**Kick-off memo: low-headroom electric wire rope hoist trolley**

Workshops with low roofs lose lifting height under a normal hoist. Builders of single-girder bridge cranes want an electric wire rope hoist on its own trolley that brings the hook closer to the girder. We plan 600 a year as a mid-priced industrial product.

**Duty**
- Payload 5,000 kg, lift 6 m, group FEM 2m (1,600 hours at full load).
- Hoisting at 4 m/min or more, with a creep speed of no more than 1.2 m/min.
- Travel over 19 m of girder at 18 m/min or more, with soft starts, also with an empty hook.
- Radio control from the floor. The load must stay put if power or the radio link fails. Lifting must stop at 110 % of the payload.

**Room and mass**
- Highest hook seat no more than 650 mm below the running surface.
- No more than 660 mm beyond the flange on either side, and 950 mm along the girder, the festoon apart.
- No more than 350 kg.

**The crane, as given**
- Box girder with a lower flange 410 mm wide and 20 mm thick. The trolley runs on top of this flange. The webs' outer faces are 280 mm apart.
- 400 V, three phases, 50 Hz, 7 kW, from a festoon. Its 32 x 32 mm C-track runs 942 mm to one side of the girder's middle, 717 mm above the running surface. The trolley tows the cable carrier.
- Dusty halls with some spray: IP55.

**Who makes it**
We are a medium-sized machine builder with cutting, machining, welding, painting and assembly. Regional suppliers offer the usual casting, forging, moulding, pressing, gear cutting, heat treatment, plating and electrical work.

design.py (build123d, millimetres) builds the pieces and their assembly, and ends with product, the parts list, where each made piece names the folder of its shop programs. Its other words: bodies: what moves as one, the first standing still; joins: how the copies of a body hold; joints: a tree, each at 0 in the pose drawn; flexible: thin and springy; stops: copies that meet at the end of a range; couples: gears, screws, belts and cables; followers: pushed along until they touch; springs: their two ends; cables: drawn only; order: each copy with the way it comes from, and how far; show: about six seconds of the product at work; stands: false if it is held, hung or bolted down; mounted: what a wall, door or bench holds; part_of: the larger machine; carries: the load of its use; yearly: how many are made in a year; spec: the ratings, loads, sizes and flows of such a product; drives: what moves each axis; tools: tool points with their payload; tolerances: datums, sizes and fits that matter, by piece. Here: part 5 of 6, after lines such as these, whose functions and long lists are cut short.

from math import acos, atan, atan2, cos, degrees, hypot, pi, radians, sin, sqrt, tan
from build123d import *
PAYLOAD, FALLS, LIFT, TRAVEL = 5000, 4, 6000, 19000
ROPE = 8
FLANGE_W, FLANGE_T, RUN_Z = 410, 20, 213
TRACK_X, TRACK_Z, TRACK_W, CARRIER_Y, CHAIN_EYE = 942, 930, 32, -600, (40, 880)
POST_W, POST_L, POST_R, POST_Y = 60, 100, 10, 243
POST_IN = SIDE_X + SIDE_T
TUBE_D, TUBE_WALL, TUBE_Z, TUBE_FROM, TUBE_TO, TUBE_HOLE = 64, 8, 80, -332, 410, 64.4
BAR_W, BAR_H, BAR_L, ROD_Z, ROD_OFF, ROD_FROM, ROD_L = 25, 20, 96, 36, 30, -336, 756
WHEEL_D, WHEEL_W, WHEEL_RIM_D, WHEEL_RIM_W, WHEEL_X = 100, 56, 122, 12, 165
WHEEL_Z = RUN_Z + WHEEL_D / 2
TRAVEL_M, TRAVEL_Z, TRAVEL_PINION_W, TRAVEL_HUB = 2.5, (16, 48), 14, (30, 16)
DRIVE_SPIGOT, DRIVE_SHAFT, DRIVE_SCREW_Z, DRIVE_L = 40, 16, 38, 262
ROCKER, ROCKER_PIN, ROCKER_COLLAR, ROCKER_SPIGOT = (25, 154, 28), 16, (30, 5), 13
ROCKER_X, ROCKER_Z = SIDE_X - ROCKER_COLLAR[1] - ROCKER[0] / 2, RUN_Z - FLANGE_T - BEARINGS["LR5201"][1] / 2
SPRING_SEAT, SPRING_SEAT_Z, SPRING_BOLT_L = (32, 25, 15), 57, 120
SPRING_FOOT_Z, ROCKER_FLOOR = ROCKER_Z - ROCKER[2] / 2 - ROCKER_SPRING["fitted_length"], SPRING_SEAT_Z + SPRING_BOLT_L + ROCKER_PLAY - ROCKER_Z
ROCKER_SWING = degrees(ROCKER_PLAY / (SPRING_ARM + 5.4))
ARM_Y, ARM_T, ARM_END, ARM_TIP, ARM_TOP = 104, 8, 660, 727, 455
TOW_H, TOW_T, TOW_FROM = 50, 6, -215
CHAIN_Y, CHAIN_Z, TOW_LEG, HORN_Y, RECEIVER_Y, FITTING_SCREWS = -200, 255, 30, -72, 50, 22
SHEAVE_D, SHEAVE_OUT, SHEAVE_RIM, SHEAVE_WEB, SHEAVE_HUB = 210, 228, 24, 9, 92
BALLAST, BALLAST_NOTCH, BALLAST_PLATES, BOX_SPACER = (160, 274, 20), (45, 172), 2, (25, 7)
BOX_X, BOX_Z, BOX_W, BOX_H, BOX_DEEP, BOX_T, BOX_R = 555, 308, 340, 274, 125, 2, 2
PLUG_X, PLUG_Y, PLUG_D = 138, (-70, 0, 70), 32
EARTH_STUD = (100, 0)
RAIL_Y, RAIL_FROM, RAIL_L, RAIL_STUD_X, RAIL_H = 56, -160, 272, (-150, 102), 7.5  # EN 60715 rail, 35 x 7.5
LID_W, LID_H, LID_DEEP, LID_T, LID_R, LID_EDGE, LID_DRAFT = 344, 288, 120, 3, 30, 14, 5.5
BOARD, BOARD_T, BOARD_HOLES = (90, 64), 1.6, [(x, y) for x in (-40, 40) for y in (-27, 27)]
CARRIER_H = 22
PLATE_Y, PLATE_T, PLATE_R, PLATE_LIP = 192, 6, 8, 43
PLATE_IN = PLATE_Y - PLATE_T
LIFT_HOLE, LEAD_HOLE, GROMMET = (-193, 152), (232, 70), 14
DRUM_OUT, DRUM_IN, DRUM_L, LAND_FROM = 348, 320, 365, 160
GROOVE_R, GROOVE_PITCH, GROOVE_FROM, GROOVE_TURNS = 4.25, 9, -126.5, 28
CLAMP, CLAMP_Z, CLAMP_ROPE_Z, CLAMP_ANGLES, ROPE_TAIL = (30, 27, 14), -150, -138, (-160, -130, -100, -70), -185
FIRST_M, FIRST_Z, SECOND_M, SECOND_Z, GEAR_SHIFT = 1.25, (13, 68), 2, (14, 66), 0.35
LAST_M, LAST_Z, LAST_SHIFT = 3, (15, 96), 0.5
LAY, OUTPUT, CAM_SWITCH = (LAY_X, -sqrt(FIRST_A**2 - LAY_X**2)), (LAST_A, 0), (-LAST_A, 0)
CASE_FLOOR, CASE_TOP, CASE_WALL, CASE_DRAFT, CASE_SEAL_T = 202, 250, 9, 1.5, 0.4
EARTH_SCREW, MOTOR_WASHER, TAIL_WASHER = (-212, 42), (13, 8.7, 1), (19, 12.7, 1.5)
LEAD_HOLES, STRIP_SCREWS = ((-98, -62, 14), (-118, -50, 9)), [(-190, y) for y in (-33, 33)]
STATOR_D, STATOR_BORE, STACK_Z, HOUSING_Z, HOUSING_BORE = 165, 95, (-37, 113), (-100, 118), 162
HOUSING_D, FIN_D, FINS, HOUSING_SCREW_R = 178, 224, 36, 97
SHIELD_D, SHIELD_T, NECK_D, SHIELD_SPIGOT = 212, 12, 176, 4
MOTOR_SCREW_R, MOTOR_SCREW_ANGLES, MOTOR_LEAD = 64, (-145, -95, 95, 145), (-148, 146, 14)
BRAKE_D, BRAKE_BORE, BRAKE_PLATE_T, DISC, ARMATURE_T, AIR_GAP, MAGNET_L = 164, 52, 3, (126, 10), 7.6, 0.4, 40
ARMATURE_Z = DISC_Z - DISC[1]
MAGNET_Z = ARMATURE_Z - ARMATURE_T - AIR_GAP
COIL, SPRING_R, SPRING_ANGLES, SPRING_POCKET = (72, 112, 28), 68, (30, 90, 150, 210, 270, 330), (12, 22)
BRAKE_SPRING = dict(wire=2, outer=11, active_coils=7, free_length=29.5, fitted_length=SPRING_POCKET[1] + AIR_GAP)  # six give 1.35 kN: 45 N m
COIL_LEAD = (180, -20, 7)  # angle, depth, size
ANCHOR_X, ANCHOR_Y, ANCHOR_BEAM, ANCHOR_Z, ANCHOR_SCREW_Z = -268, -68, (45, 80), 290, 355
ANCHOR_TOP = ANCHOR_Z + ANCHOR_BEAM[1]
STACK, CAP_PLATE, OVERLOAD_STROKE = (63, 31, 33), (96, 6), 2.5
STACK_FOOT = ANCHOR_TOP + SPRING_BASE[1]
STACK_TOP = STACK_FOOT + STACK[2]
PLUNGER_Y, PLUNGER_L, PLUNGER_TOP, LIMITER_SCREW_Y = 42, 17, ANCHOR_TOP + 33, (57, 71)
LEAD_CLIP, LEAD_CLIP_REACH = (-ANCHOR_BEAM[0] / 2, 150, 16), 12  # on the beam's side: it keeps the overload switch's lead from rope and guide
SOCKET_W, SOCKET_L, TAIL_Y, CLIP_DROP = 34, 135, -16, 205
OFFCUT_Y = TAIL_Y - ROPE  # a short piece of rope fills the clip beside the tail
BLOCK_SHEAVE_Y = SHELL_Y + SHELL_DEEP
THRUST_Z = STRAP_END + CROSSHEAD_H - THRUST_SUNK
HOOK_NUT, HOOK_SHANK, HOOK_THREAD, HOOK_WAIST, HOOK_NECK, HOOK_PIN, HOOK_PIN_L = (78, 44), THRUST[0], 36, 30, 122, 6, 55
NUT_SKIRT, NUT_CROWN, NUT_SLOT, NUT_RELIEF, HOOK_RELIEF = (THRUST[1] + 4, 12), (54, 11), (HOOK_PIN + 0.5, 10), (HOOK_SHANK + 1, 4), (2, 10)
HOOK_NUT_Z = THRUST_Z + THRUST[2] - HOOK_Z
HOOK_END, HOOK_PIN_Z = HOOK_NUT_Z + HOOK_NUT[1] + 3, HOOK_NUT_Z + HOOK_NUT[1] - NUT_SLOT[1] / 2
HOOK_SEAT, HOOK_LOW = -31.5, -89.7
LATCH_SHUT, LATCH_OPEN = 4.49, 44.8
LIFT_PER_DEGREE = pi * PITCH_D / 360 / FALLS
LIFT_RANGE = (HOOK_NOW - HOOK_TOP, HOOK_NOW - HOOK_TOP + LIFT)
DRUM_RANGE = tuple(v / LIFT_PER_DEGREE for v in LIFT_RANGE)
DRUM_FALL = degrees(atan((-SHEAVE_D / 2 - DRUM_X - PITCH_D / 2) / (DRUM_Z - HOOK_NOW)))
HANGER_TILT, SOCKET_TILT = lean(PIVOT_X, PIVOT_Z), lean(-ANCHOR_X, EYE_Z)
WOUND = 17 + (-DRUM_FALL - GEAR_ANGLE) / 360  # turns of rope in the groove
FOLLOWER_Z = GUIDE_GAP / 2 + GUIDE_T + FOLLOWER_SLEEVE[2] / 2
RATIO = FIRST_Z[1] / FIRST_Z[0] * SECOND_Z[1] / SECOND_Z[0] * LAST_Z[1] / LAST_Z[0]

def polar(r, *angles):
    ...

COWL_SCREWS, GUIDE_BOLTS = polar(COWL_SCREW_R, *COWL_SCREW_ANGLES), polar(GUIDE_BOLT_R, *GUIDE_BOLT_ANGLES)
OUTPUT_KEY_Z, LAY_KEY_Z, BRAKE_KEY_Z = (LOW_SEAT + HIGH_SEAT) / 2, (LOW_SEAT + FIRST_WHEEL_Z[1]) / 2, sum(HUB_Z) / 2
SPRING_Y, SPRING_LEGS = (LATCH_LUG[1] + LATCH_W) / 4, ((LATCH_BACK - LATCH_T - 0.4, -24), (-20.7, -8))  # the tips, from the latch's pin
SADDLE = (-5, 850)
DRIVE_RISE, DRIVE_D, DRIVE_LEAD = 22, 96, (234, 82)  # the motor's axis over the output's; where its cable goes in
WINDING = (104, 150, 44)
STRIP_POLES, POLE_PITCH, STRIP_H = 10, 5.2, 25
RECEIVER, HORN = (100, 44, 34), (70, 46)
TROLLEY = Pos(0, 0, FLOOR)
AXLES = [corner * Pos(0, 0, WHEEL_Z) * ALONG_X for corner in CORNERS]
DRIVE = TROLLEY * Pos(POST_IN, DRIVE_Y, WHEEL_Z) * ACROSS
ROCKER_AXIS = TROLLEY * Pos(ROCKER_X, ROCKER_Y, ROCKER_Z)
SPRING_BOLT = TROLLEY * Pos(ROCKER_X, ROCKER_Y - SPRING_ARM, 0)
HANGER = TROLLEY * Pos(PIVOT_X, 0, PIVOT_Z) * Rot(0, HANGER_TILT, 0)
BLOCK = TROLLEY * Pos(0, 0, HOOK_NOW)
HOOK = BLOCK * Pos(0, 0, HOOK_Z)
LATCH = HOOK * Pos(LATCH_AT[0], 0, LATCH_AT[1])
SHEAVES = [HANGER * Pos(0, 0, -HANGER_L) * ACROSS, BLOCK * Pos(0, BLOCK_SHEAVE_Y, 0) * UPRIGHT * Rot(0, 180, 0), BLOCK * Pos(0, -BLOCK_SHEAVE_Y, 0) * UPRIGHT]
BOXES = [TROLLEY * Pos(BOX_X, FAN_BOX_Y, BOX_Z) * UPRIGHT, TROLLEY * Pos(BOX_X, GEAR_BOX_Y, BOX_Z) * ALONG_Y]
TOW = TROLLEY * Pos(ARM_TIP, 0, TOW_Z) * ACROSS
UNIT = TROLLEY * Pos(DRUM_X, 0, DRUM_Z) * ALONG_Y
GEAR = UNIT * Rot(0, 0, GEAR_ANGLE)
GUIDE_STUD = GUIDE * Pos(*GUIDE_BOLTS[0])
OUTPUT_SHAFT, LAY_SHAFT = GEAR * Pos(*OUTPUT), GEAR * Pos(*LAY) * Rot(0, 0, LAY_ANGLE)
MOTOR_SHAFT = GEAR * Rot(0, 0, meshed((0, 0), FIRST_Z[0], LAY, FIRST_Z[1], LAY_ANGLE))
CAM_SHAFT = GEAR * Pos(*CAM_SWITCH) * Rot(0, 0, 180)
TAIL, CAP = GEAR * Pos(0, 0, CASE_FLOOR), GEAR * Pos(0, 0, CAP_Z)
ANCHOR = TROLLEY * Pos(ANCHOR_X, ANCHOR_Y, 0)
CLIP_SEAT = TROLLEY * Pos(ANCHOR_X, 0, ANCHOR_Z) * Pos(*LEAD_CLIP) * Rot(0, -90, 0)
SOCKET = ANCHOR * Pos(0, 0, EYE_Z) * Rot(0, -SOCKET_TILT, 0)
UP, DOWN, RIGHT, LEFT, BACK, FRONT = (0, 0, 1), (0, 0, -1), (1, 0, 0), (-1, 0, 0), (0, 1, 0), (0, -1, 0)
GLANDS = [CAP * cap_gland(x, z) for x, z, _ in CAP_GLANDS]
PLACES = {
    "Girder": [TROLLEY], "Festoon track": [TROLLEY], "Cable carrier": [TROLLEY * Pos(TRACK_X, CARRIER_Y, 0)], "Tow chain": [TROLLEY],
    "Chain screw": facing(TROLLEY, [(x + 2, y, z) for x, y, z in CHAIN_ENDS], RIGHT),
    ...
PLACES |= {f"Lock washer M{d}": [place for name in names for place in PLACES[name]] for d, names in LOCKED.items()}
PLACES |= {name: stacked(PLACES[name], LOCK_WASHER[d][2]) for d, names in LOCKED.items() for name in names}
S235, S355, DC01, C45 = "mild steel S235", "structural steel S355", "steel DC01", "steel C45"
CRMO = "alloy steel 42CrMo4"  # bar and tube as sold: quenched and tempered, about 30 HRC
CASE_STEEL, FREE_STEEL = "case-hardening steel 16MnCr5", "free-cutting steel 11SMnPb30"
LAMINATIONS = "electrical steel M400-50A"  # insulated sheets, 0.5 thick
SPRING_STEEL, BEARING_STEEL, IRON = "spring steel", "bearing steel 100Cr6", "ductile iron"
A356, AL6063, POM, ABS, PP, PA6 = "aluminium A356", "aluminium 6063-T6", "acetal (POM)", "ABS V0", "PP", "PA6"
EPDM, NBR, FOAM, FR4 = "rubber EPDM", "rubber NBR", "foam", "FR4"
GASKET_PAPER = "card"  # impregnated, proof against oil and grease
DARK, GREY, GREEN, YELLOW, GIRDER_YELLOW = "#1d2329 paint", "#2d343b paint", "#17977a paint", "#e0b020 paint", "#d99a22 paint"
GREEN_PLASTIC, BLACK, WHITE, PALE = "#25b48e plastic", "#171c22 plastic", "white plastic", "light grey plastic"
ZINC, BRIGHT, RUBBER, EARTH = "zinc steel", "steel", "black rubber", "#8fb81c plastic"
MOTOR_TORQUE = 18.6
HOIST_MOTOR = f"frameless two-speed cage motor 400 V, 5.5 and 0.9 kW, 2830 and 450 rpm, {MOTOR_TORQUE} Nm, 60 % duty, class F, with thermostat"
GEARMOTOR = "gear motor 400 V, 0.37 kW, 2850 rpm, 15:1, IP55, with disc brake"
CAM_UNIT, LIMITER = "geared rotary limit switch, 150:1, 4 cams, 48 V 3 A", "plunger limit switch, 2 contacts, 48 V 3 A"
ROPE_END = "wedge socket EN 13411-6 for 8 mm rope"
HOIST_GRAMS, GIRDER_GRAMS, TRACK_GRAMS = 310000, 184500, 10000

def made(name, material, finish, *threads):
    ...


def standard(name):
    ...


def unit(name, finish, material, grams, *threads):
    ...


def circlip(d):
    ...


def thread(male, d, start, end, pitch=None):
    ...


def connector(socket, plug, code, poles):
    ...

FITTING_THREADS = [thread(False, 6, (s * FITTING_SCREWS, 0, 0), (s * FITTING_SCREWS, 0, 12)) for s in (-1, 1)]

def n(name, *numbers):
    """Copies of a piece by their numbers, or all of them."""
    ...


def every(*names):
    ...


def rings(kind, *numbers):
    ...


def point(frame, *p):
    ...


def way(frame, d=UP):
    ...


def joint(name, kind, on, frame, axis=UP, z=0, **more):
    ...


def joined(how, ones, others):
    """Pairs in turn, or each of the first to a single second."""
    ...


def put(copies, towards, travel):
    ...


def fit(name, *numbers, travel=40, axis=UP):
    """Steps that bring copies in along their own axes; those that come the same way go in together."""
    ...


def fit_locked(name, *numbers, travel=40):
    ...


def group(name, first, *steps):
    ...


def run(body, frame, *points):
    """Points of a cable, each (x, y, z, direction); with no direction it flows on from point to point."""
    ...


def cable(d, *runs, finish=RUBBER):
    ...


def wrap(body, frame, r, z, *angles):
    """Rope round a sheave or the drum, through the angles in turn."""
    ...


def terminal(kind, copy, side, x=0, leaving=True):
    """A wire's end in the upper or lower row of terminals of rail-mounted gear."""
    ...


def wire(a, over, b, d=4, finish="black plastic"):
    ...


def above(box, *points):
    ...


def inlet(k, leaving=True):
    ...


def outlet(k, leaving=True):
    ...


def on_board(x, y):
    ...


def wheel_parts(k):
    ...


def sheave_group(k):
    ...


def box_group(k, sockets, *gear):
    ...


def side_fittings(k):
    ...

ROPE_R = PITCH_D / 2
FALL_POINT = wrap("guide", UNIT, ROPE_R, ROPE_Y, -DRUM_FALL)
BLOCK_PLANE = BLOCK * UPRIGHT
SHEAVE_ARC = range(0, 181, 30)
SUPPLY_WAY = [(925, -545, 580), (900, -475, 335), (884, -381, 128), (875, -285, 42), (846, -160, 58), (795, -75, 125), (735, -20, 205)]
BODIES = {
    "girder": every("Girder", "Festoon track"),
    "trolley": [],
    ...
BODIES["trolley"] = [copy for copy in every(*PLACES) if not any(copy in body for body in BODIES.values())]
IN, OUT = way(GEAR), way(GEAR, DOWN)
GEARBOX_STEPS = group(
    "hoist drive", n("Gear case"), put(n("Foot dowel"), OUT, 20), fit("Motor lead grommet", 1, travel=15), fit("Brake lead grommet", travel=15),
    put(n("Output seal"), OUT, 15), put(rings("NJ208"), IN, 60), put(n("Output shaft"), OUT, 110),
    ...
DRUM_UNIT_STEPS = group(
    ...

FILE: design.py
    put(["@drum"], IN, 60), put(n("Tie"), IN, 380), fit_locked("Tie bolt", 1, 2, 3, 4, travel=60),
    put(n("Guide cheek", 1), IN, 200), put(n("Guide bush") + n("Guide sleeve"), IN, 200), put(n("Pressure roller"), IN, 200), put(n("Guide cheek", 2), IN, 200),
    put(n("Guide follower"), way(UNIT, (*GUIDE_BOLTS[0], 0)), 70), fit("Follower sleeve", travel=15), fit("Follower washer", travel=15), fit("Follower screw", travel=55), fit("Guide screw", travel=45),
    [{"put": [nut], "path": [[20 * v for v in OUT], [80 * v for v in way(UNIT, (*at, 0))]]} for nut, at in zip(n("Guide nut"), GUIDE_BOLTS)],
    group("ring 2", n("Bearing ring", 2), put(n("Bearing strip", 2), IN, 30), put(n("Ring dowel", 3, 4), IN, 20)), put(["@ring 2"], IN, 40),
    put(n("Thrust ring", 2), IN, 20), fit("Grease pin", 2), fit("Grease nipple", 2, travel=15),
    group("anchor", n("Anchor beam"), put(n("Rod bush", 1), DOWN, 20), put(n("Rod bush", 2) + n("Cap dowel"), UP, 20), put(n("Anchor rod"), DOWN, 160), put(n("Spring base"), UP, 80),
          put(n("Disc spring stack"), UP, 75), put(every("Overload switch", "Overload plunger"), UP, 30), fit("Overload screw"), fit("Lead clip"), fit("Clip screw"),
          group("cap", n("Spring cap"), fit("Striker", travel=25), fit("Striker nut", travel=20)), put(["@cap"], UP, 70), put(n("Anchor nut"), UP, 35), put(every("Wedge socket", "Wedge"), DOWN, 50), fit("Socket pin", travel=50, axis=DOWN), fit("Circlip 16", 2, travel=10)),
    put(["@anchor"], RIGHT, 120), put(n("Gear end plate"), IN, 60), fit("Grommet", travel=12), fit_locked("Ring bolt", 4), fit_locked("Tie bolt", 5, 6, travel=60), fit_locked("Anchor screw"), GEARBOX_STEPS, put(["@hoist drive"], IN, 530),
    fit("Nose tie screw", travel=160), fit("Nose ring screw", travel=140), fit("Tail washer"), fit("Tail tie bolt", travel=70), fit("Tail ring bolt", travel=50),
    group("switch cover", n("Switch cover"), fit("Gland M25", travel=15), fit("Gland M12", travel=15), fit("Lock nut M25", travel=15), fit("Lock nut M12", travel=15)),
    put(n("Cover seal"), IN, 100), fit("Distance washer", 9, 10, 11, 12), put(["@switch cover"], IN, 100), fit("Cover washer", travel=110), fit("Switch screw", 5, 6, 7, 8, travel=110),
    put(n("Cowl"), OUT, 110), fit("Wide washer", 9, 10, 11, 12, travel=20), fit("Cowl screw", travel=20),
    put(n("Drum cover"), LEFT, 200), put(n("Lower panel"), DOWN, 20), fit_locked("Cover screw", travel=20),
    put(n("Rope clip"), DOWN, 60))  # a U-bolt and saddle, closed round tail and offcut after reeving
DRUM_SIDE_STEPS = group("drum side", n("Side plate", 2), put(n("Post", 3, 4), LEFT, 50), side_fittings(2), DRUM_UNIT_STEPS, put(["@drum unit"], LEFT, 150), put(n("Shim"), LEFT, 55),
                        fit("Frame screw", travel=130), [{"put": n("Frame nut", k, k + 1), "path": [[0, s * 40, 0], [0, 0, -400]]} for k, s in ((1, 1), (3, -1))])
CONTROL_SIDE_STEPS = group(
    "control side", n("Side plate", 1), put(n("Post", 1, 2), RIGHT, 50), put(n("Cross beam"), UP, 50), put(n("Arm"), RIGHT, 80), put(n("Tow bar"), RIGHT, 30), put(every("Rocker pin", "Spring seat"), LEFT, 40),
    group("rocker", n("Rocker"), fit("Rocker washer", 1), put(rings("LR5201"), LEFT, 25), fit("Roller screw", travel=50)), put(["@rocker"], LEFT, 50), put(n("Circlip 16", 3), LEFT, 10),
    put(n("Rocker spring"), LEFT, 60), put(n("Rocker washer", 2), LEFT, 60), put(n("Spring nut"), LEFT, 60), fit("Spring bolt", travel=130), side_fittings(1),
    {"put": every("Travel gearmotor", "Travel shaft"), "path": [[110, 0, 0], [0, 0, 300]]}, fit("Gearmotor screw", travel=30), fit("Travel key", travel=12, axis=RIGHT), put(n("Travel pinion"), LEFT, 45), put(n("Circlip 16", 1), LEFT, 10),
    group("hanger", n("Hanger tube"), put(n("Hanger cheek", 1), way(SHEAVES[0], DOWN), 20), put(n("Sheave guard"), way(SHEAVES[0]), 55), put(n("Hanger cheek", 2), way(SHEAVES[0]), 20),
          fit("Hanger bush", travel=30), sheave_group(1), put(["@sheave 1"], way(HANGER, DOWN), 260), put(n("Sheave spacer", 1, 3), way(HANGER, DOWN), 160), fit("Sheave pin", travel=70, axis=DOWN), fit("End washer", 1, travel=15), fit_locked("End bolt", 1)),
    put(["@hanger"], DOWN, 340), put(n("Pivot pin"), BACK, 250), put(n("Keeper"), DOWN, 60), fit_locked("Keeper screw", travel=20),
    put(every("Radio receiver", "Horn"), RIGHT, 30), fit("Fitting screw", travel=25),
    *[put(n("Ballast", k), FRONT, 300) for k in range(BALLAST_PLATES, 0, -1)], put(n("Box spacer"), FRONT, 60),
    box_group(1, every("Travel socket", "Receiver socket"), *n("Terminal block", 1), *every("Fuse holder", "Transformer", "Inverter"), *n("Contactor", 1)), put(["@enclosure 1"], FRONT, 150),
    box_group(2, every("Hoist socket", "Supply socket"), *n("Terminal block", 2), *every("Brake rectifier", "Power supply", "Board carrier"), *n("Contactor", 2, 3, 4, 5, 6)), put(["@enclosure 2"], BACK, 250),
    fit("Sealing washer", travel=130), fit("Ballast bolt", travel=260), fit("Box bolt", travel=150), fit("Box nut", travel=25), fit("Monitor board", travel=110), fit("Board screw", travel=110),
    *[fit(plug, travel=20) for plug in ("Plug", "Travel plug", "Receiver plug", "Hoist plug", "Supply plug")],
    fit("Lid seal", travel=40), fit("Distance washer", *range(1, 9)), fit("Lid", travel=40), fit("Wide washer", *range(1, 9)), fit("Lid screw", travel=20))

product = {
    "name": "Low-headroom electric wire rope hoist, 5 t, four falls",
    "yearly": 600,
    "part_of": "single-girder bridge crane",
    "stands": False,
    "mounted": every("Girder", "Festoon track"),
    "pieces": {
        "Girder": unit("foot of the crane's box girder, 2.2 m", GIRDER_YELLOW, S235, GIRDER_GRAMS),
        "Festoon track": unit("the crane's festoon C track 32 x 32 with its outriggers", ZINC, S235, TRACK_GRAMS),
        "Cable carrier": unit("festoon towing carrier for C track", ZINC, S235, 600, thread(False, 6, (3, *CHAIN_EYE), (-3, *CHAIN_EYE))),
        "Tow chain": unit("long link chain 4 mm, DIN 763", ZINC, S235, 310),
        "Chain screw": standard("ISO4762 M6x12"),
        "Side plate": made("Side plate", S235, DARK),
        "Post": made("Post", S355, DARK),
        "Cross beam": made("Cross beam", S355, DARK),
        "Arm": made("Arm", S355, DARK),
        "Tow bar": made("Tow bar", S235, DARK),
        "Tie tube": made("Tie tube", S355, ZINC),
        "Tie rod": standard(f"ROD M12x{ROD_L}"),
        "Clamp bar": made("Clamp bar", S235, ZINC),
        "Tube set screw": standard("ISO4026 M10x20"),
        "Clamp bolt": standard("ISO4017 M12x110"),
        "Gauge nut": standard("ISO4032 M12"),
        "Clamp nut": standard("ISO7040 M12"),
        "Drive wheel": made("Drive wheel", IRON, DARK),
        "Wheel": made("Wheel", IRON, DARK),
        "Axle": made("Axle", CRMO, BRIGHT),
        "Wheel spacer": made("Wheel spacer", S355, BRIGHT),
        "Axle spacer": made("Axle spacer", S355, BRIGHT),
        "Post sleeve": made("Post sleeve", S355, ZINC),
        "Axle washer": unit("hardened washer DIN 6340 M20, 21 x 50 x 6", "blackened steel", C45, 76),
        "Axle nut": standard("ISO7040 M20"),
        "Buffer": unit("rubber buffer 56 x 34 with M10 stud", RUBBER, "rubber", 130, thread(True, 10, (0, 0, 0), (0, 0, -22))),
        "Buffer nut": standard("ISO7040 M10"),
        "Travel gearmotor": unit(GEARMOTOR, DARK, A356, 8300, *[thread(False, 8, (0, s * DRIVE_SCREW_Z, 0), (0, s * DRIVE_SCREW_Z, 18)) for s in (-1, 1)]),
        "Travel shaft": unit(GEARMOTOR, BRIGHT, C45, 180),
        "Travel pinion": made("Travel pinion", CRMO, BRIGHT),
        "Travel key": unit("parallel key DIN 6885 A 5 x 5 x 28", BRIGHT, C45, 5),
        "Circlip 16": circlip(16),
        "Gearmotor screw": standard("ISO4762 M8x20"),
        "Rocker pin": made("Rocker pin", S355, DARK),
        "Rocker": made("Rocker", S355, DARK),
        "Roller screw": standard("ISO4762 M12x40"),
        "Spring seat": made("Spring seat", S355, DARK, thread(False, 12, (0, 0, 0), (0, 0, SPRING_SEAT[2]))),
        "Spring bolt": standard(f"ISO4017 M12x{SPRING_BOLT_L}"),
        "Rocker spring": made("Rocker spring", SPRING_STEEL, "blackened steel"),
        "Rocker washer": standard("ISO7089 M12"),
        "Spring nut": standard("ISO4032 M12"),
        "Hanger tube": made("Hanger tube", S355, DARK),
        "Hanger cheek": made("Hanger cheek", S355, DARK),
        "Sheave guard": made("Sheave guard", S235, DARK),
        "Hanger bush": unit("flanged bronze plain bearing 30 x 34 x 26", "bronze", "phosphor bronze", 50),
        "Pivot pin": made("Pivot pin", CRMO, ZINC),
        "Keeper": made("Keeper", S235, ZINC),
        "Keeper screw": standard("ISO4017 M6x12"),
        "Sheave": made("Sheave", IRON, DARK),
        "Sheave spacer": made("Sheave spacer", S355, BRIGHT),
        "Sheave pin": made("Sheave pin", CRMO, ZINC),
        "End washer": made("End washer", S355, ZINC),
        "End bolt": standard("ISO4017 M12x25"),
        "Ballast": made("Ballast", S235, DARK),
        "Box spacer": made("Box spacer", S235, DARK),
        "Sealing washer": unit("bonded sealing washer M10", RUBBER, NBR, 2),
        "Ballast bolt": standard("ISO4017 M10x130"),
        "Box bolt": standard("ISO4017 M10x25"),
        "Box nut": standard("ISO7040 M10"),
        "Enclosure": made("Enclosure", DC01, GREY),
        "Enclosure rim": made("Enclosure rim", DC01, GREY),
        "Lid seal": made("Lid seal", FOAM, RUBBER),
        "Lid": made("Lid", ABS, GREEN_PLASTIC),
        "Distance washer": unit("distance washer 9 x 5.3 x 2", ZINC, S235, 0.7),
        "Wide washer": unit("wide washer ISO 7093 M5", ZINC, S235, 1.2),
        "Lid screw": standard("ISO7380 M5x12"),
        "Clinch nut": standard("CLINCH M5"),
        "Rail": unit("mounting rail EN 60715, 35 x 7.5", ZINC, DC01, 95),
        "Rail stud": standard("STUD M5x10"),
        "Rail nut": standard("ISO4032 M5"),
        "Earth stud": standard("STUD M5x10"),
        "Earth nut": standard("ISO4032 M5"),
        "Earth washer": unit("toothed contact washer M5", ZINC, SPRING_STEEL, 0.4),
        **connector("Panel socket", "Plug", "link", "19 poles, 13 A 500 V"),
        **connector("Travel socket", "Travel plug", "travel", "7 poles, 13 A 500 V"),
        **connector("Receiver socket", "Receiver plug", "receiver", "14 poles, 5 A 250 V"),
        **connector("Hoist socket", "Hoist plug", "hoist", "19 poles, 13 A 500 V"),
        **connector("Supply socket", "Supply plug", "supply", "4 poles, 32 A 500 V"),
        "Lock nut M32": unit("gland lock nut M32 x 1.5", ZINC, "brass C360", 14, thread(False, PLUG_D, (0, 0, 0), (0, 0, 5), 1.5)),
        "Lock nut M25": unit("gland lock nut M25 x 1.5", ZINC, "brass C360", 12, thread(False, 25, (0, 0, 0), (0, 0, 5), 1.5)),
        "Terminal block": unit("two-deck rail terminal block, 16 poles with earth, 32 A 500 V", PALE, PA6, 90),
        "Fuse holder": unit("fuse holder, 3 poles, with fuses 20 A 500 V", PALE, PA6, 190),
        "Contactor": unit("contactor 18 A AC-3, 7.5 kW at 400 V, with auxiliary contacts, coil 48 V", PALE, PA6, 330),
        "Transformer": unit("control transformer 400 V to 48 V, 100 VA, fused", "dark grey paint", S235, 2100),
        "Inverter": unit("travel inverter 400 V, 0.75 kW, 2.4 A, with brake output", "dark grey plastic", PA6, 1100),
        "Brake rectifier": unit("brake rectifier 400 V AC to 180 V DC, 1 A", BLACK, PA6, 80),
        "Power supply": unit("power supply 48 V AC to 12 V DC, 1 A", PALE, PA6, 120),
        "Board carrier": unit("rail carrier for a circuit board", PALE, PA6, 45, *[thread(False, 3, (*p, CARRIER_H), (*p, CARRIER_H - 8)) for p in BOARD_HOLES]),
        "Monitor board": made("Monitor board", FR4, "green"),
        "Board screw": standard("ISO4762 M3x6"),
        "Radio receiver": unit("crane radio receiver 48 V with stop relay and aerial inside", "#d8b53a plastic", PA6, 350, *FITTING_THREADS),
        "Horn": unit("signal horn 48 V, 5 W", BLACK, PA6, 250, *FITTING_THREADS),
        "Fitting screw": standard("ISO7380 M6x16"),
        "Fan end plate": made("Fan end plate", S355, DARK),
        "Gear end plate": made("Gear end plate", S355, DARK),
        "Grommet": unit("rubber grommet for a 14 mm hole and a 6 mm cable", RUBBER, EPDM, 2),
        "Bearing ring": made("Bearing ring", S355, DARK),
        "Thrust ring": made("Thrust ring", POM, WHITE),
        "Bearing strip": unit("wrapped plain bearing ISO 3547, steel-backed, 0.25 mm of filled PTFE for greased running, 340 x 345 x 25, with grease hole", "bronze", "phosphor bronze", 510),
        "Ring dowel": standard("ISO2338 10x20"),
        "Grease pin": unit("spring pin ISO 8752 6 x 14", BRIGHT, SPRING_STEEL, 2),
        "Grease nipple": unit("grease nipple DIN 71412 A M8", ZINC, FREE_STEEL, 4, thread(True, 8, (0, 0, 0), (0, 0, -5.5))),
        "Shim": made("Shim", DC01, ZINC),
        "Tie": made("Tie", S355, ZINC),
        "Tie bolt": standard("ISO4017 M12x25"),
        "Ring bolt": standard("ISO4017 M12x30"),
        "Nose tie screw": standard("ISO4762 M12x100"),
        "Nose ring screw": standard("ISO4762 M12x100"),
        "Tail washer": unit("bonded sealing washer M12", RUBBER, NBR, 1.5),

        "Tail tie bolt": standard("ISO4017 M12x35"),
        "Tail ring bolt": standard("ISO4017 M12x40"),
        "Frame screw": standard("ISO4762 M12x35"),
        "Frame nut": standard("ISO7040 M12"),
        "Drum cover": made("Drum cover", DC01, GREEN),
        "Lower panel": made("Lower panel", S235, GREY),
        "Cover screw": standard("ISO7380 M6x10"),
        "Cowl": made("Cowl", ABS, BLACK),
        "Cowl screw": standard("ISO7380 M5x10"),
        "Drum": made("Drum", S355, "blackened steel"),
        "Ring gear": made("Ring gear", CRMO, BRIGHT),
        "Ring gear pin": unit("spring pin ISO 8752 10 x 20", BRIGHT, SPRING_STEEL, 9),
        "Rope clamp": made("Rope clamp", S355, ZINC),
        "Rope clamp screw": standard("ISO4762 M8x20"),
        "Guide cheek": made("Guide cheek", S235, DARK),
        "Guide bush": made("Guide bush", POM, WHITE),
        "Guide sleeve": made("Guide sleeve", S235, ZINC),
        "Guide follower": made("Guide follower", POM, WHITE),
        "Follower sleeve": made("Follower sleeve", FREE_STEEL, ZINC),
        "Pressure roller": made("Pressure roller", POM, WHITE),
        "Follower washer": unit("wide washer ISO 7093 M8", ZINC, S235, 6),
        "Follower screw": standard("ISO4762 M8x50"),
        "Guide screw": standard("ISO4762 M8x40"),
        "Guide nut": standard("ISO7040 M8"),
        "Gear case": made("Gear case", A356, DARK),
        "Case seal": made("Case seal", GASKET_PAPER, "dark grey"),
        "Gear lid": made("Gear lid", A356, DARK),
        "Case dowel": standard("ISO2338 6x16"),
        "Case screw": standard("ISO4762 M8x40"),
        "Breather": unit("vent screw M12 with seal", ZINC, "brass C360", 12, thread(True, 12, (0, 0, 0), (0, 0, -8))),
        "Level plug": unit("blanking screw M12 with seal", ZINC, S235, 12, thread(True, 12, (0, 0, 0), (0, 0, -8))),
        "Drain plug": unit("blanking screw M12 with seal", ZINC, S235, 12, thread(True, 12, (0, 0, 0), (0, 0, -8))),
        "Foot dowel": standard("ISO2338 10x16"),
        "Output shaft": made("Output shaft", CASE_STEEL, BRIGHT),
        "Second wheel": made("Second wheel", CASE_STEEL, BRIGHT),
        "Output key": unit("parallel key DIN 6885 A 10 x 8 x 45", BRIGHT, C45, 27),
        "Output seal": unit("shaft lip seal 40 x 55 x 6", RUBBER, NBR, 12),
        "Lay shaft": made("Lay shaft", CASE_STEEL, BRIGHT),
        "First wheel": made("First wheel", CASE_STEEL, BRIGHT),
        "Key 6": unit("parallel key DIN 6885 A 6 x 6 x 18", BRIGHT, C45, 5),
        "Brake key": unit("parallel key DIN 6885 A 6 x 6 x 36", BRIGHT, C45, 10),
        "Cam switch": unit(CAM_UNIT, "#d8b53a plastic", PA6, 420),
        "Cam shaft": unit(CAM_UNIT, BRIGHT, C45, 70),
        "Switch pinion": made("Switch pinion", POM, WHITE),
        "Switch pin": unit("spring pin ISO 8752 4 x 24", BRIGHT, SPRING_STEEL, 2),
        "Terminal strip": unit("terminal strip, 10 poles at 5.2 mm, 24 A 500 V", PALE, PA6, 60),
        "Switch screw": standard("ISO7380 M5x12"),
        "Cover washer": standard("ISO7089 M5"),
        "Earth screw": standard("ISO7380 M5x10"),
        "Cover seal": made("Cover seal", FOAM, RUBBER),
        "Brake lead grommet": unit("rubber grommet for a 9 mm hole and a 5 mm cable", RUBBER, EPDM, 1),
        "Motor lead grommet": unit("rubber grommet for a 14 mm hole and a 9 mm cable", RUBBER, EPDM, 2),
        "Switch cover": made("Switch cover", ABS, BLACK),
        "Gland M25": unit("cable gland M25", BLACK, PA6, 25, thread(True, 25, (0, 0, 0), (0, 0, -10), 1.5)),
        "Gland M12": unit("cable gland M12", BLACK, PA6, 5, thread(True, 12, (0, 0, 0), (0, 0, -10), 1.5)),
        "Lock nut M12": unit("gland lock nut M12 x 1.5", ZINC, "brass C360", 3, thread(False, 12, (0, 0, 0), (0, 0, 4), 1.5)),
        "Motor housing": made("Motor housing", AL6063, DARK),
        "Stator": unit(HOIST_MOTOR, "copper", LAMINATIONS, 19300),
        "Drive shield": made("Drive shield", A356, DARK),
        "Brake shield": made("Brake shield", A356, DARK),
        "Motor shaft": made("Motor shaft", CASE_STEEL, BRIGHT),
        "Rotor": unit(HOIST_MOTOR, BRIGHT, LAMINATIONS, 6700),
        "Motor seal": unit("shaft lip seal 22 x 35 x 7", RUBBER, NBR, 7),
        "Spigot seal": standard("ORING 40x2"),
        "Motor washer": unit("bonded sealing washer M8", RUBBER, NBR, 0.4),
        "Motor screw": standard("ISO4762 M8x25"),
        "Stator pin": unit("spring pin ISO 8752 6 x 28", BRIGHT, SPRING_STEEL, 4),
        "Cable tie": unit("cable tie 4.8 x 760", BLACK, PA6, 5) | {"flexible": True},
        "Shield screw": standard("ISO4762 M8x30"),
        "Friction plate": made("Friction plate", S355, BRIGHT),
        "Brake hub": made("Brake hub", C45, BRIGHT),
        "Brake disc": unit("brake friction disc 126 x 10, lined on both faces", "brown", "phenolic laminate", 260),
        "Armature": made("Armature", S235, BRIGHT),
        "Brake sleeve": made("Brake sleeve", FREE_STEEL, ZINC),
        "Brake magnet": made("Brake magnet", S235, ZINC),
        "Brake coil": unit("brake coil 180 V DC, 40 W", "copper", "copper", 750),
        "Brake spring": made("Brake spring", SPRING_STEEL, BRIGHT),
        "Brake screw": standard("ISO4762 M6x75"),
        "Wave spring": unit("wave spring washer for a 52 mm bearing, 0.4 thick, 3 high when free, 150 N", BRIGHT, SPRING_STEEL, 2) | {"flexible": True},
        "Dust band": unit("rubber dust cover ring for a brake of 164 mm", RUBBER, NBR, 45),
        "Brake seal": unit("shaft lip seal 22 x 52 x 7", RUBBER, NBR, 18),
        "Circlip 22": circlip(22),
        "Fan": made("Fan", PP, BLACK),
        "Circlip 18": circlip(18),
        "Anchor beam": made("Anchor beam", S355, DARK),
        "Anchor screw": standard("ISO4762 M12x25"),
        "Anchor rod": made("Anchor rod", CRMO, ZINC),
        "Rod bush": unit("plain bearing, steel-backed PTFE, 24 x 27 x 15", "bronze", "phosphor bronze", 13),
        "Spring base": made("Spring base", CRMO, "blackened steel"),
        "Disc spring stack": unit("stack of 8 disc springs DIN 2093 A 63 x 31 x 3.5", "blackened steel", SPRING_STEEL, 520),
        "Spring cap": made("Spring cap", S355, ZINC),
        "Anchor nut": standard("ISO7040 M20"),
        "Cap dowel": standard("ISO2338 6x60"),
        "Striker": standard("ISO4017 M6x20"),
        "Striker nut": standard("ISO4032 M6"),
        "Overload switch": unit(LIMITER, BLACK, PA6, 45),
        "Overload plunger": unit(LIMITER, BRIGHT, C45, 5),
        "Overload screw": standard("ISO4762 M4x35"),
        "Lead clip": unit("cable clamp, P clip for 6 mm", ZINC, DC01, 4),
        "Clip screw": standard("ISO7380 M5x10"),
        "Socket pin": made("Socket pin", CRMO, ZINC),
        "Wedge socket": unit(ROPE_END, ZINC, "cast steel", 750),
        "Wedge": unit(ROPE_END, ZINC, "cast steel", 110),
        "Rope clip": unit("wire rope clip EN 13411-5 for 8 mm", ZINC, "cast steel", 80),
        "Block axle": made("Block axle", CRMO, BRIGHT),
        "Strap": made("Strap", S355, DARK),
        "Crosshead": made("Crosshead", S355, DARK),
        "Crosshead bolt": standard("ISO4017 M16x30"),
        "Sheave shell": made("Sheave shell", DC01, YELLOW),
        "Thrust seat washer": unit("thrust ball bearing 51208", BRIGHT, BEARING_STEEL, 190),
        "Thrust shaft washer": unit("thrust ball bearing 51208", BRIGHT, BEARING_STEEL, 90),
        "Hook": made("Hook", CRMO, DARK, thread(True, HOOK_THREAD, (0, 0, HOOK_END), (0, 0, HOOK_NUT_Z + HOOK_RELIEF[1]))),
        "Hook nut": made("Hook nut", CRMO, ZINC, thread(False, HOOK_THREAD, (0, 0, NUT_RELIEF[1]), (0, 0, HOOK_NUT[1]))),
        "Hook pin": unit("spring pin ISO 8752 6 x 55", BRIGHT, SPRING_STEEL, 8),
        "Latch": made("Latch", DC01, ZINC),
        "Latch rivet": standard("RIVET 5x28"),
        "Latch spring": unit("torsion spring, wire 1 mm, 4.5 coils, wound 30 degrees tight", BRIGHT, SPRING_STEEL, 1) | {"flexible": True},
        "Inner ring 6306": unit("ball bearing 6306-2RS", BRIGHT, BEARING_STEEL, 90),
        "Outer ring 6306": unit("ball bearing 6306-2RS", BRIGHT, BEARING_STEEL, 260),
        "Inner ring 6207": unit("ball bearing 6207-2RS", BRIGHT, BEARING_STEEL, 80),
        "Outer ring 6207": unit("ball bearing 6207-2RS", BRIGHT, BEARING_STEEL, 210),
        "Inner ring 6205": unit("ball bearing 6205-2RS", BRIGHT, BEARING_STEEL, 36),
        "Outer ring 6205": unit("ball bearing 6205-2RS", BRIGHT, BEARING_STEEL, 94),
        "Inner ring 6204": standard("BEARING 6204"),
        "Outer ring 6204": standard("BEARING 6204"),
        "Inner ring NJ204": unit("cylindrical roller bearing NJ204", BRIGHT, BEARING_STEEL, 32),
        "Outer ring NJ204": unit("cylindrical roller bearing NJ204", BRIGHT, BEARING_STEEL, 78),
        "Inner ring 6201": standard("BEARING 6201"),
        "Outer ring 6201": standard("BEARING 6201"),
        "Inner ring NJ208": unit("cylindrical roller bearing NJ208 E, reinforced, C 62 kN", BRIGHT, BEARING_STEEL, 110),
        "Outer ring NJ208": unit("cylindrical roller bearing NJ208 E, reinforced, C 62 kN", BRIGHT, BEARING_STEEL, 270),
        "Inner ring NJ206": unit("cylindrical roller bearing NJ206", BRIGHT, BEARING_STEEL, 58),
        "Outer ring NJ206": unit("cylindrical roller bearing NJ206", BRIGHT, BEARING_STEEL, 147),
        "Inner ring LR5201": unit("track roller bearing LR5201-2RS", BRIGHT, BEARING_STEEL, 20),
        "Outer ring LR5201": unit("track roller bearing LR5201-2RS", BRIGHT, BEARING_STEEL, 50),
        "Lock washer M6": unit("serrated locking washer M6, 10 x 6.4 x 0.7", "blackened steel", SPRING_STEEL, 0.3),
        "Lock washer M12": unit("serrated locking washer M12, 18 x 13 x 1", "blackened steel", SPRING_STEEL, 1),
        "Lock washer M16": unit("serrated locking washer M16, 24 x 17 x 1.2", "blackened steel", SPRING_STEEL, 2),
    },
    "bodies": BODIES,
    "joins": [
        # fillet welds, MAG
        *joined("weld", n("Post"), n("Side plate", 1, 1, 2, 2)), *joined("weld", n("Post", 1, 2) + n("Arm"), n("Cross beam")), *joined("weld", n("Arm"), n("Side plate", 1)),
        *joined("weld", n("Arm"), n("Tow bar")), *joined("weld", n("Hanger cheek"), n("Hanger tube")), *joined("weld", n("Hanger cheek"), n("Sheave guard")),
        *joined("weld", every("Rocker pin", "Spring seat"), n("Side plate", 1)), *joined("weld", n("Enclosure rim"), n("Enclosure")),
        # Nuts that shake have a nylon insert, screws with a short grip a locking washer; the other screws in tapped holes, the set screws and the plain nuts are set with thread locker.
        *joined("press", n("Outer ring 6306"), [wheel_parts(k)[0] for k in (1, 1, 2, 2, 3, 3, 4, 4)]), *joined("press", n("Outer ring 6207"), n("Sheave", 1, 1, 2, 2, 3, 3)),
        *joined("press", n("Hanger bush"), n("Hanger tube")), *joined("press", n("Ring gear") + n("Ring gear pin"), n("Drum")),
        *joined("press", every("Inner ring NJ208", "Second wheel", "Inner ring NJ206"), n("Output shaft")), *joined("press", every("Inner ring 6204", "Inner ring NJ204", "First wheel"), n("Lay shaft")),
        *joined("press", every("Inner ring 6205", "Inner ring 6201"), n("Motor shaft")), *joined("press", n("Stator pin"), n("Motor housing")),
        *joined("press", every("Rotor", "Stator"), every("Motor shaft", "Motor housing")),  # both are shrunk, the outer piece hot
        *joined("press", every("Output seal", "Case dowel", "Foot dowel", "Outer ring NJ208"), n("Gear case")), *joined("press", n("Outer ring NJ206"), n("Gear lid")),
        *joined("press", every("Motor seal", "Brake seal", "Dust band"), every("Drive shield", "Brake magnet", "Brake magnet")),
        *joined("press", every("Ring dowel", "Bearing strip", "Grease pin"), n("Bearing ring", 1, 1, 2, 2, 1, 2, 1, 2)), *joined("press", every("Rod bush", "Cap dowel"), n("Anchor beam")),
        *joined("press", n("Latch rivet"), n("Hook")),  # it swells in the lug as its second head is formed
        *joined("clamp", every("Circlip 16", "Circlip 18", "Circlip 22"), every("Travel shaft", "Socket pin", "Rocker pin", "Motor shaft", "Motor shaft")), *joined("tie", n("Cable tie"), n("Motor housing")),
        *joined("snap", every("Grommet", "Brake lead grommet", "Motor lead grommet"), every("Gear end plate", "Gear case", "Gear case", "Drive shield")),
        *joined("glue", n("Brake coil"), n("Brake magnet")),  # potted
        *joined("press", n("Switch pin") + n("Hook pin"), n("Cam shaft") + n("Hook")),
        *joined("press", n("Clinch nut"), n("Enclosure rim", 1, 1, 1, 1, 2, 2, 2, 2)), *joined("press", every("Rail stud", "Earth stud"), n("Enclosure", 1, 1, 1, 1, 2, 2, 2, 2, 1, 2)),
        *joined("snap", every("Terminal block", "Fuse holder", "Contactor", "Transformer", "Inverter", "Brake rectifier", "Power supply", "Board carrier"), n("Rail", 1, 3, 1, 1, 3, 3, 3, 3, 4, 2, 2, 4, 4, 4)),
    ],
    "joints": [
        # the runway and its end stops are the crane's: the wheels roll on its girder, of which a short length is drawn
        joint("travel", "slide", "girder", TROLLEY, BACK, RUN_Z, moves="trolley", range=[-TRAVEL / 2, TRAVEL / 2], hosted=True),
        *[joint(f"wheel {k + 1}", "hinge", "trolley", axle, z=WHEEL_X + WHEEL_W / 2) for k, axle in enumerate(AXLES)],
        joint("travel pinion", "hinge", "trolley", DRIVE),
        joint("rocker", "hinge", "trolley", ROCKER_AXIS, RIGHT, range=[0, ROCKER_SWING]), joint("roller", "hinge", "rocker", PLACES["Outer ring LR5201"][0], z=8),
        joint("drum", "hinge", "trolley", UNIT, range=list(DRUM_RANGE)),
        joint("output shaft", "hinge", "trolley", OUTPUT_SHAFT, z=OUTPUT_KEY_Z), joint("lay shaft", "hinge", "trolley", LAY_SHAFT, z=OUTPUT_KEY_Z),
        joint("rotor", "hinge", "trolley", MOTOR_SHAFT), joint("cam shaft", "hinge", "trolley", CAM_SHAFT, z=CASE_FLOOR),
        joint("brake", "slide", "trolley", GEAR, DOWN, ARMATURE_Z - ARMATURE_T / 2, range=[0, AIR_GAP]),  # the coil lifts it, the springs apply it
        joint("guide", "slide", "trolley", PLACES["Guide bush"][0], DOWN, range=[v * GROOVE_PITCH / 360 for v in DRUM_RANGE]),
        joint("follower", "hinge", "guide", GUIDE_STUD, z=FOLLOWER_Z), joint("pressure roller", "hinge", "guide", GUIDE_STUD),
        joint("hanger", "hinge", "trolley", HANGER, BACK, range=[-4, 29], holds_by="load"),
        joint("overload", "slide", "trolley", ANCHOR, DOWN, ANCHOR_Z + ANCHOR_BEAM[1] / 2, range=[0, OVERLOAD_STROKE]),
        joint("plunger", "slide", "trolley", PLACES["Overload plunger"][0], DOWN, 5, range=[0, OVERLOAD_STROKE]),
        joint("socket", "hinge", "overload", SOCKET, FRONT, range=[-3, 25], holds_by="load"),
        joint("lift", "cord", "trolley", Pos(*FALL_POINT[0][1]), DOWN, moves="block", range=list(LIFT_RANGE)),  # the block hangs between four leaning falls, not under one
        *[joint(f"sheave {k + 1}", "hinge", "block" if k else "hanger", sheave) for k, sheave in enumerate(SHEAVES)],
        joint("swivel", "hinge", "block", BLOCK, z=THRUST_Z, holds_by="hand"),
        joint("latch", "hinge", "swivel", LATCH, BACK, range=[0, LATCH_OPEN - LATCH_SHUT]),
    ],
    "stops": [
        {"joint": "brake", "at": 0, "between": every("Armature", "Brake disc")}, {"joint": "brake", "at": AIR_GAP, "between": every("Armature", "Brake magnet")},
        {"joint": "overload", "at": 0, "between": every("Anchor rod", "Anchor beam")}, {"joint": "overload", "at": OVERLOAD_STROKE, "between": every("Spring cap", "Spring base")},
        {"joint": "rocker", "at": 0, "between": every("Outer ring LR5201", "Girder")}, {"joint": "rocker", "at": ROCKER_SWING, "between": every("Rocker", "Spring bolt")},
        {"joint": "latch", "at": 0, "between": every("Latch", "Hook")},
    ],
    "couples": [
        *[{"follows": f"wheel {k}", "drive": "travel", "between": wheel_parts(k) + n("Girder"), "friction": True} for k in (1, 2, 3, 4)],
        {"follows": "roller", "drive": "travel", "between": every("Outer ring LR5201", "Girder"), "friction": True},
        {"follows": "travel pinion", "drive": "wheel 1", "ratio": -TRAVEL_Z[1] / TRAVEL_Z[0], "between": every("Travel pinion", "Drive wheel")},
        {"follows": "output shaft", "drive": "drum", "ratio": LAST_Z[1] / LAST_Z[0], "between": every("Output shaft", "Ring gear")},
        {"follows": "cam shaft", "drive": "drum", "ratio": LAST_Z[1] / LAST_Z[0], "between": every("Switch pinion", "Ring gear")},
        {"follows": "lay shaft", "drive": "output shaft", "ratio": -SECOND_Z[1] / SECOND_Z[0], "between": every("Lay shaft", "Second wheel")},
        {"follows": "rotor", "drive": "lay shaft", "ratio": -FIRST_Z[1] / FIRST_Z[0], "between": every("Motor shaft", "First wheel")},
        {"follows": "guide", "drive": "drum", "ratio": GROOVE_PITCH / 360, "between": every("Guide follower", "Drum")},
        {"follows": "lift", "drive": "drum", "ratio": LIFT_PER_DEGREE, "drum": "Drum-1"},  # a quarter of the rope; near the top the leaning falls lift a fifth faster
    ],
    "followers": [{"joint": "plunger", "between": every("Overload plunger", "Striker"), "toward": -1}],
    "springs": [
        *[{"copy": copy, "from": ["trolley", point(place)], "to": ["brake", point(place, 0, 0, BRAKE_SPRING["fitted_length"])]} for copy, place in zip(n("Brake spring"), PLACES["Brake spring"])],
        {"copy": "Rocker spring-1", "from": ["trolley", point(SPRING_BOLT, 0, 0, SPRING_FOOT_Z)], "to": ["rocker", point(SPRING_BOLT, 0, 0, ROCKER_Z - ROCKER[2] / 2)]},
        {"copy": "Disc spring stack-1", "from": ["trolley", point(ANCHOR, 0, 0, STACK_FOOT)], "to": ["overload", point(ANCHOR, 0, 0, STACK_TOP)]},
        *[{"copy": copy, **{end: [body, point(place, x, 0, z)] for end, body, (x, z) in zip(("to", "from"), ("latch", "swivel"), SPRING_LEGS)}} for copy, place in zip(n("Latch spring"), PLACES["Latch spring"])],
    ],
    # Hoist: 18.6 Nm x 157.8 x 0.93, and 2830 rpm / 157.8. Travel: 1.24 Nm x 15 x 3 x 0.9 on a tread of 100, and 20 m/min.
    # The hoist motor is sized for the drum's bushes and for the falls' lean at the top of the lift; the thermostat guards both windings.
    "drives": [
        {"joint": "drum", "by": every("Stator", "Rotor"), "rated": round(MOTOR_TORQUE * RATIO * 0.93), "peak": round(2.2 * MOTOR_TORQUE * RATIO * 0.93), "speed": round(2830 * 6 / RATIO), "brake": True},
        {"joint": "travel", "by": every("Travel gearmotor", "Travel shaft"), "rated": 1000, "peak": 1800, "speed": 333, "brake": True},
    ],
    "tools": [{"on": "Hook-1", "at": point(HOOK, 0, 0, HOOK_SEAT), "payload_kg": PAYLOAD}],
    "carries": [{"on": n("Hook"), "newtons": PAYLOAD * 9.81}],
    # Rails: 400 V 3~ from the festoon, fused at 20 A; 48 V AC, 2 A, from the transformer; 180 V DC, 0.25 A, from the rectifier; 12 V DC, 1 A, from the power supply.
    # Stop: the receiver's stop relay feeds the main contactor's coil; when it opens, both motors lose the 400 V and both brakes fall in.
    # Hoist motor (12 A, 66 A at start): two direction and two speed contactors, hoist cable, terminal strip, motor lead, which also carries its thermostat's pair.
    # Interlock: in the direction pair and in the speed pair, each contactor's coil is fed through a break contact of the other, by the wires between them.
    # Hoist brake (0.25 A): the brake contactor breaks both the rectifier's 400 V and its 180 V DC, so the brake falls in within 50 ms; hoist cable, brake lead.
    # That contactor's coil is fed through auxiliary contacts of a direction and a speed contactor in series: the brake lifts only while a winding is live.
    # Travel motor (1.2 A) and its brake: inverter, travel cable.
    # Three cams (slow, top, bottom) and the overload switch's first contact (48 V): in the contactors' coil circuits, by the hoist cable; lowering stays free.
    # The fourth cam, just over the top, lies in the main contactor's coil circuit, by hoist cable and link: it stops a hoist with swapped phases or a welded contactor.
    # Connectors: each cable's plug is coded for its own socket; the link's two ends are wired alike.
    # Monitor board (12 V): the overload switch's second contact and the thermostat go to its 5 V inputs; its relay lies in the hoisting contactor's coil circuit.
    # Horn (48 V): the receiver's relay. The fan is on the motor's shaft.
    # Earth: a core in every power cable; each enclosure has its stud, the hoist drive its screw on the gear case, the gearmotor its own terminal.
    "cables": [
        # The rope, compacted, 68 kN: four clamps, the turns in the groove, the four falls, the tail from the wedge, the offcut in its clip.
        cable(ROPE, wrap("drum", GEAR, DRUM_OUT / 2 + ROPE / 2, CLAMP_ROPE_Z, ROPE_TAIL, *CLAMP_ANGLES),
              wrap("drum", GEAR, ROPE_R, lambda a: GROOVE_FROM + GROOVE_PITCH * a / 360, *range(0, int(360 * WOUND), 30), 360 * WOUND), finish="steel"),
        cable(ROPE, FALL_POINT, wrap("block", BLOCK_PLANE, SHEAVE_D / 2, -BLOCK_SHEAVE_Y, 180 + DRUM_FALL, 210, 240, 270, 300, 330, 360 - HANGER_TILT),
              wrap("hanger", SHEAVES[0], SHEAVE_D / 2, 0, *SHEAVE_ARC), wrap("block", BLOCK_PLANE, SHEAVE_D / 2, BLOCK_SHEAVE_Y, 360 - HANGER_TILT, 330, 300, 270, 240, 210, 180 + SOCKET_TILT),
              run("socket", SOCKET, (0, 0, -CLIP_DROP - 18, UP), (0, 0, -SOCKET_L, UP), (0, 0, -60, UP)), finish="steel"),
        cable(ROPE, run("socket", SOCKET, (0, TAIL_Y, -SOCKET_L, DOWN), (0, TAIL_Y, -CLIP_DROP - 18, DOWN), (0, TAIL_Y - 22, -CLIP_DROP - 95)), finish="steel"),
        cable(ROPE, run("socket", SOCKET, (0, OFFCUT_Y, -CLIP_DROP + 10, DOWN), (0, OFFCUT_Y, -CLIP_DROP - 26, DOWN)), finish="steel"),
        cable(20, run("trolley", PLACES["Cable carrier"][0], (0, SADDLE[0] - 10, SADDLE[1] - 12, DOWN)), run("trolley", TROLLEY, *SUPPLY_WAY), outlet(5, False)),
        # link between the enclosures
        cable(14, outlet(0), run("trolley", TROLLEY, (712, -112, 195), (760, -70, 112, BACK), (768, -22, 200), (745, -8, 330)), outlet(3, False)),
        # hoist cable, through the tube at the gearbox end
        cable(18, outlet(4), run("trolley", TROLLEY, (680, -14, 250), (700, 5, 120), (615, 160, 48), (470, POST_Y, TUBE_Z - 4), (TUBE_TO, POST_Y, TUBE_Z, LEFT), (TUBE_FROM, POST_Y, TUBE_Z, LEFT),
                                 (-410, 247, 55), (-485, 254, 30, LEFT)), run("trolley", GLANDS[0], (0, 0, 30, DOWN), (0, 0, -12, DOWN))),
        # travel cable, receiver cable, horn lead
        cable(10, outlet(1), run("trolley", TROLLEY, (655, -85, 320), (520, -50, 352), (POST_IN + DRIVE_LEAD[0], -ARM_Y, WHEEL_Z + DRIVE_LEAD[1], FRONT)), run("trolley", DRIVE, (32, *DRIVE_LEAD[::-1], LEFT))),
        cable(10, outlet(2), run("trolley", TROLLEY, (715, -95, 368), (775, -25, 325), (765, 40, 345)), run("trolley", PLACES["Radio receiver"][0], (0, -RECEIVER[1] / 2, 17, BACK))),
        cable(5, run("trolley", TOW, (RECEIVER_Y - RECEIVER[0] / 2, 0, TOW_T + 12, LEFT), (HORN_Y + HORN[0] / 2 - 4, 0, TOW_T + 12, LEFT))),
        # under the switch cover: the hoist cable's power cores, motor and brake meet on the strip; its control cores and the overload switch's lead on the cam switch
        cable(8, run("trolley", GLANDS[0], (0, 0, -10, DOWN)), run("trolley", GEAR, (-135, 48, 258), (-172, 36, 256), (-190, 18, CASE_FLOOR + STRIP_H, DOWN))),
        cable(9, run("trolley", GEAR, (-190, -18, CASE_FLOOR + STRIP_H, UP), (-165, -46, 256), (-122, -60, 250), (*LEAD_HOLES[0][:2], CASE_FLOOR + 6, DOWN), (*LEAD_HOLES[0][:2], 178, DOWN)),
              run("trolley", GEAR * Rot(0, 0, MOTOR_LEAD[0]), (NECK_D / 2 + 1, 0, MOTOR_LEAD[1], LEFT), (WINDING[1] / 2, 0, MOTOR_LEAD[1], LEFT))),
        cable(5, run("trolley", GEAR, (-190, -8, CASE_FLOOR + STRIP_H, UP), (-172, -34, 245), (-138, -47, 238), (*LEAD_HOLES[1][:2], CASE_FLOOR + 6, DOWN), (*LEAD_HOLES[1][:2], 180, DOWN),
                     *[(*polar(FIN_D / 2 - 3, 200)[0], z, DOWN) for z in (HOUSING_Z[1] + 15, HOUSING_Z[0] - 15)]),
              run("trolley", GEAR * Rot(0, 0, COIL_LEAD[0]), (BRAKE_D / 2, 0, MAGNET_Z + COIL_LEAD[1], LEFT), (COIL[1] / 2, 0, MAGNET_Z + COIL_LEAD[1], LEFT))),
        cable(5, run("trolley", GLANDS[0], (0, 0, -10, DOWN)), run("trolley", GEAR, (CAM_SWITCH[0] + 15, 32, 255, FRONT))),
        cable(4, run("trolley", GLANDS[0], (0, 0, -10, DOWN)), run("trolley", TAIL, (-135, 54, 44), (-175, 47, 20), (EARTH_SCREW[0] + 4.5, EARTH_SCREW[1], 2.5, LEFT)), finish=EARTH),

        cable(6, run("trolley", ANCHOR, (0, PLUNGER_Y + 36, ANCHOR_TOP + 14, BACK)), run("trolley", TROLLEY, (-282, 95, 385), (-297, 150, 366)),
              run("trolley", CLIP_SEAT, *[(x, LEAD_CLIP_REACH, 4, LEFT) for x in (10, -10)]), run("trolley", TROLLEY, (-308, 158, 200)),
              run("trolley", UNIT, (*LEAD_HOLE, PLATE_IN, UP), (*LEAD_HOLE, PLATE_Y + 2, UP)), run("trolley", TROLLEY, (-350, 221, 118), (-470, 221, 62, LEFT)),
              run("trolley", GLANDS[1], (0, 0, 17, DOWN), (0, 0, -12, DOWN)), run("trolley", GEAR, (CAM_SWITCH[0] + 20, 32, 222, FRONT))),
        # fan-side enclosure: link socket, terminals, fuses, main contactor, transformer, inverter, and out again
        wire(inlet(0), above(0, (112, -48, 100)), terminal("Terminal block", 1, 1, 10, False), 8),
        wire(inlet(2), above(0, (118, 20, 95)), terminal("Terminal block", 1, 1, -10, False), 6, "red plastic"),
        wire(terminal("Terminal block", 1, -1), above(0, (38, -86, 96)), terminal("Fuse holder", 1, -1, 0, False), 8),
        wire(terminal("Fuse holder", 1, 1), above(0, (-28, -23, 110)), terminal("Contactor", 1, 1, 0, False), 8),
        wire(terminal("Fuse holder", 1, 1, -18), above(0, (-55, 0, 128)), terminal("Transformer", 1, -1, 0, False)),
        wire(terminal("Contactor", 1, -1, 14), above(0, (-30, -40, 160)), terminal("Inverter", 1, -1, -44, False), 5),
        wire(terminal("Contactor", 1, -1, -8), above(0, (-20, -100, 130), (95, -85, 115)), inlet(0, False), 8),
        wire(terminal("Transformer", 1, -1, 30), above(0, (-20, -10, 150), (105, -50, 130)), inlet(0, False), finish="red plastic"),
        wire(terminal("Inverter", 1, 1, 60), above(0, (122, 50, 152)), inlet(1, False), 6),
        wire(terminal("Terminal block", 1, -1, -14), above(0, (8, -98, 112)), terminal("Contactor", 1, -1, 19, False), 3, "red plastic"),
        wire(terminal("Terminal block", 1, 1, -18), above(0, (51, -8, 140)), terminal("Inverter", 1, -1, 30, False), 5, "red plastic"),
        *[wire(run("trolley", BOXES[k], (EARTH_STUD[0], EARTH_STUD[1] - 4, BOX_T + 3.5, FRONT)), above(k, (100, -17, 20), (97, -20, 56)), terminal("Terminal block", k + 1, 1, 18, False), finish=EARTH) for k in (0, 1)],
        # gearbox-side enclosure: supply socket, terminals, the four contactors, brake contactor, rectifier, power supply, monitor, and out again
        wire(inlet(5), above(1, (122, 30, 90), (92, -12, 92)), terminal("Terminal block", 2, 1, 10, False), 8),
        wire(terminal("Terminal block", 2, -1, -10), above(1, (20, -96, 125), (-80, -96, 125)), terminal("Contactor", 2, -1, -6, False), 8),
        *[wire(terminal("Contactor", k, side, -12), above(1, (-93.5 + 47 * (k - 2), side * 32 - RAIL_Y, 112)), terminal("Contactor", k + 1, side, 12, False), 6) for k, side in ((2, 1), (3, -1), (4, 1))],
        wire(terminal("Contactor", 5, -1, 10), above(1, (80, -55, 135)), inlet(4, False), 8),
        wire(terminal("Contactor", 2, 1, 12), above(1, (-99, 0, 106)), terminal("Contactor", 6, -1, -17, False)),
        wire(terminal("Contactor", 6, 1, -17), above(1, (-112, 87, 104)), terminal("Brake rectifier", 1, 1, -12, False)),
        wire(terminal("Brake rectifier", 1, -1, -12), above(1, (-110, 22, 112)), terminal("Contactor", 6, -1, -6, False)),
        wire(terminal("Contactor", 6, 1, -6), above(1, (-45, 80, 125), (95, 25, 115)), inlet(4, False)),
        wire(terminal("Contactor", 5, 1, -2), above(1, (-18, -2, 122)), terminal("Contactor", 6, -1, 17, False), 3, "red plastic"),
        wire(terminal("Terminal block", 2, -1, 18), above(1, (108, -88, 80), (130, -80, 60)), inlet(3, False), 3, "red plastic"),
        wire(terminal("Terminal block", 2, 1, -14), above(1, (14, 4, 104)), terminal("Power supply", 1, -1, 0, False), finish="red plastic"),
        wire(terminal("Power supply", 1, 1), above(1, (-8, 80, 85)), on_board(-37, 10), finish="blue plastic"),
        wire(terminal("Terminal block", 2, 1), above(1, (72, 0, 85)), on_board(0, -24), 5, "red plastic"),
        wire(terminal("Contactor", 2, 1), above(1, (-60, -8, 140), (40, 14, 112)), on_board(22, -24), 4, "red plastic"),
        wire(inlet(4), above(1, (116, -42, 112), (82, -80, 98)), terminal("Terminal block", 2, -1, 2, False), 6, "red plastic"),
        wire(inlet(3), above(1, (112, -72, 90)), terminal("Terminal block", 2, -1, 14, False), 8),
        # the cords that each lid hangs by when it is folded down; their end fittings are not drawn
        *[cable(1.5, run("trolley", box, (s * 150, y * (BOX_H / 2 - BOX_T), 100, (0, -y, 0)), (s * 150, y * 118, 135, UP), (s * 150, y * (LID_H / 2 - 7), 168, (0, y, 0))), finish="steel")
          for box, y in zip(BOXES, (-1, 1)) for s in (-1, 1)],
    ],
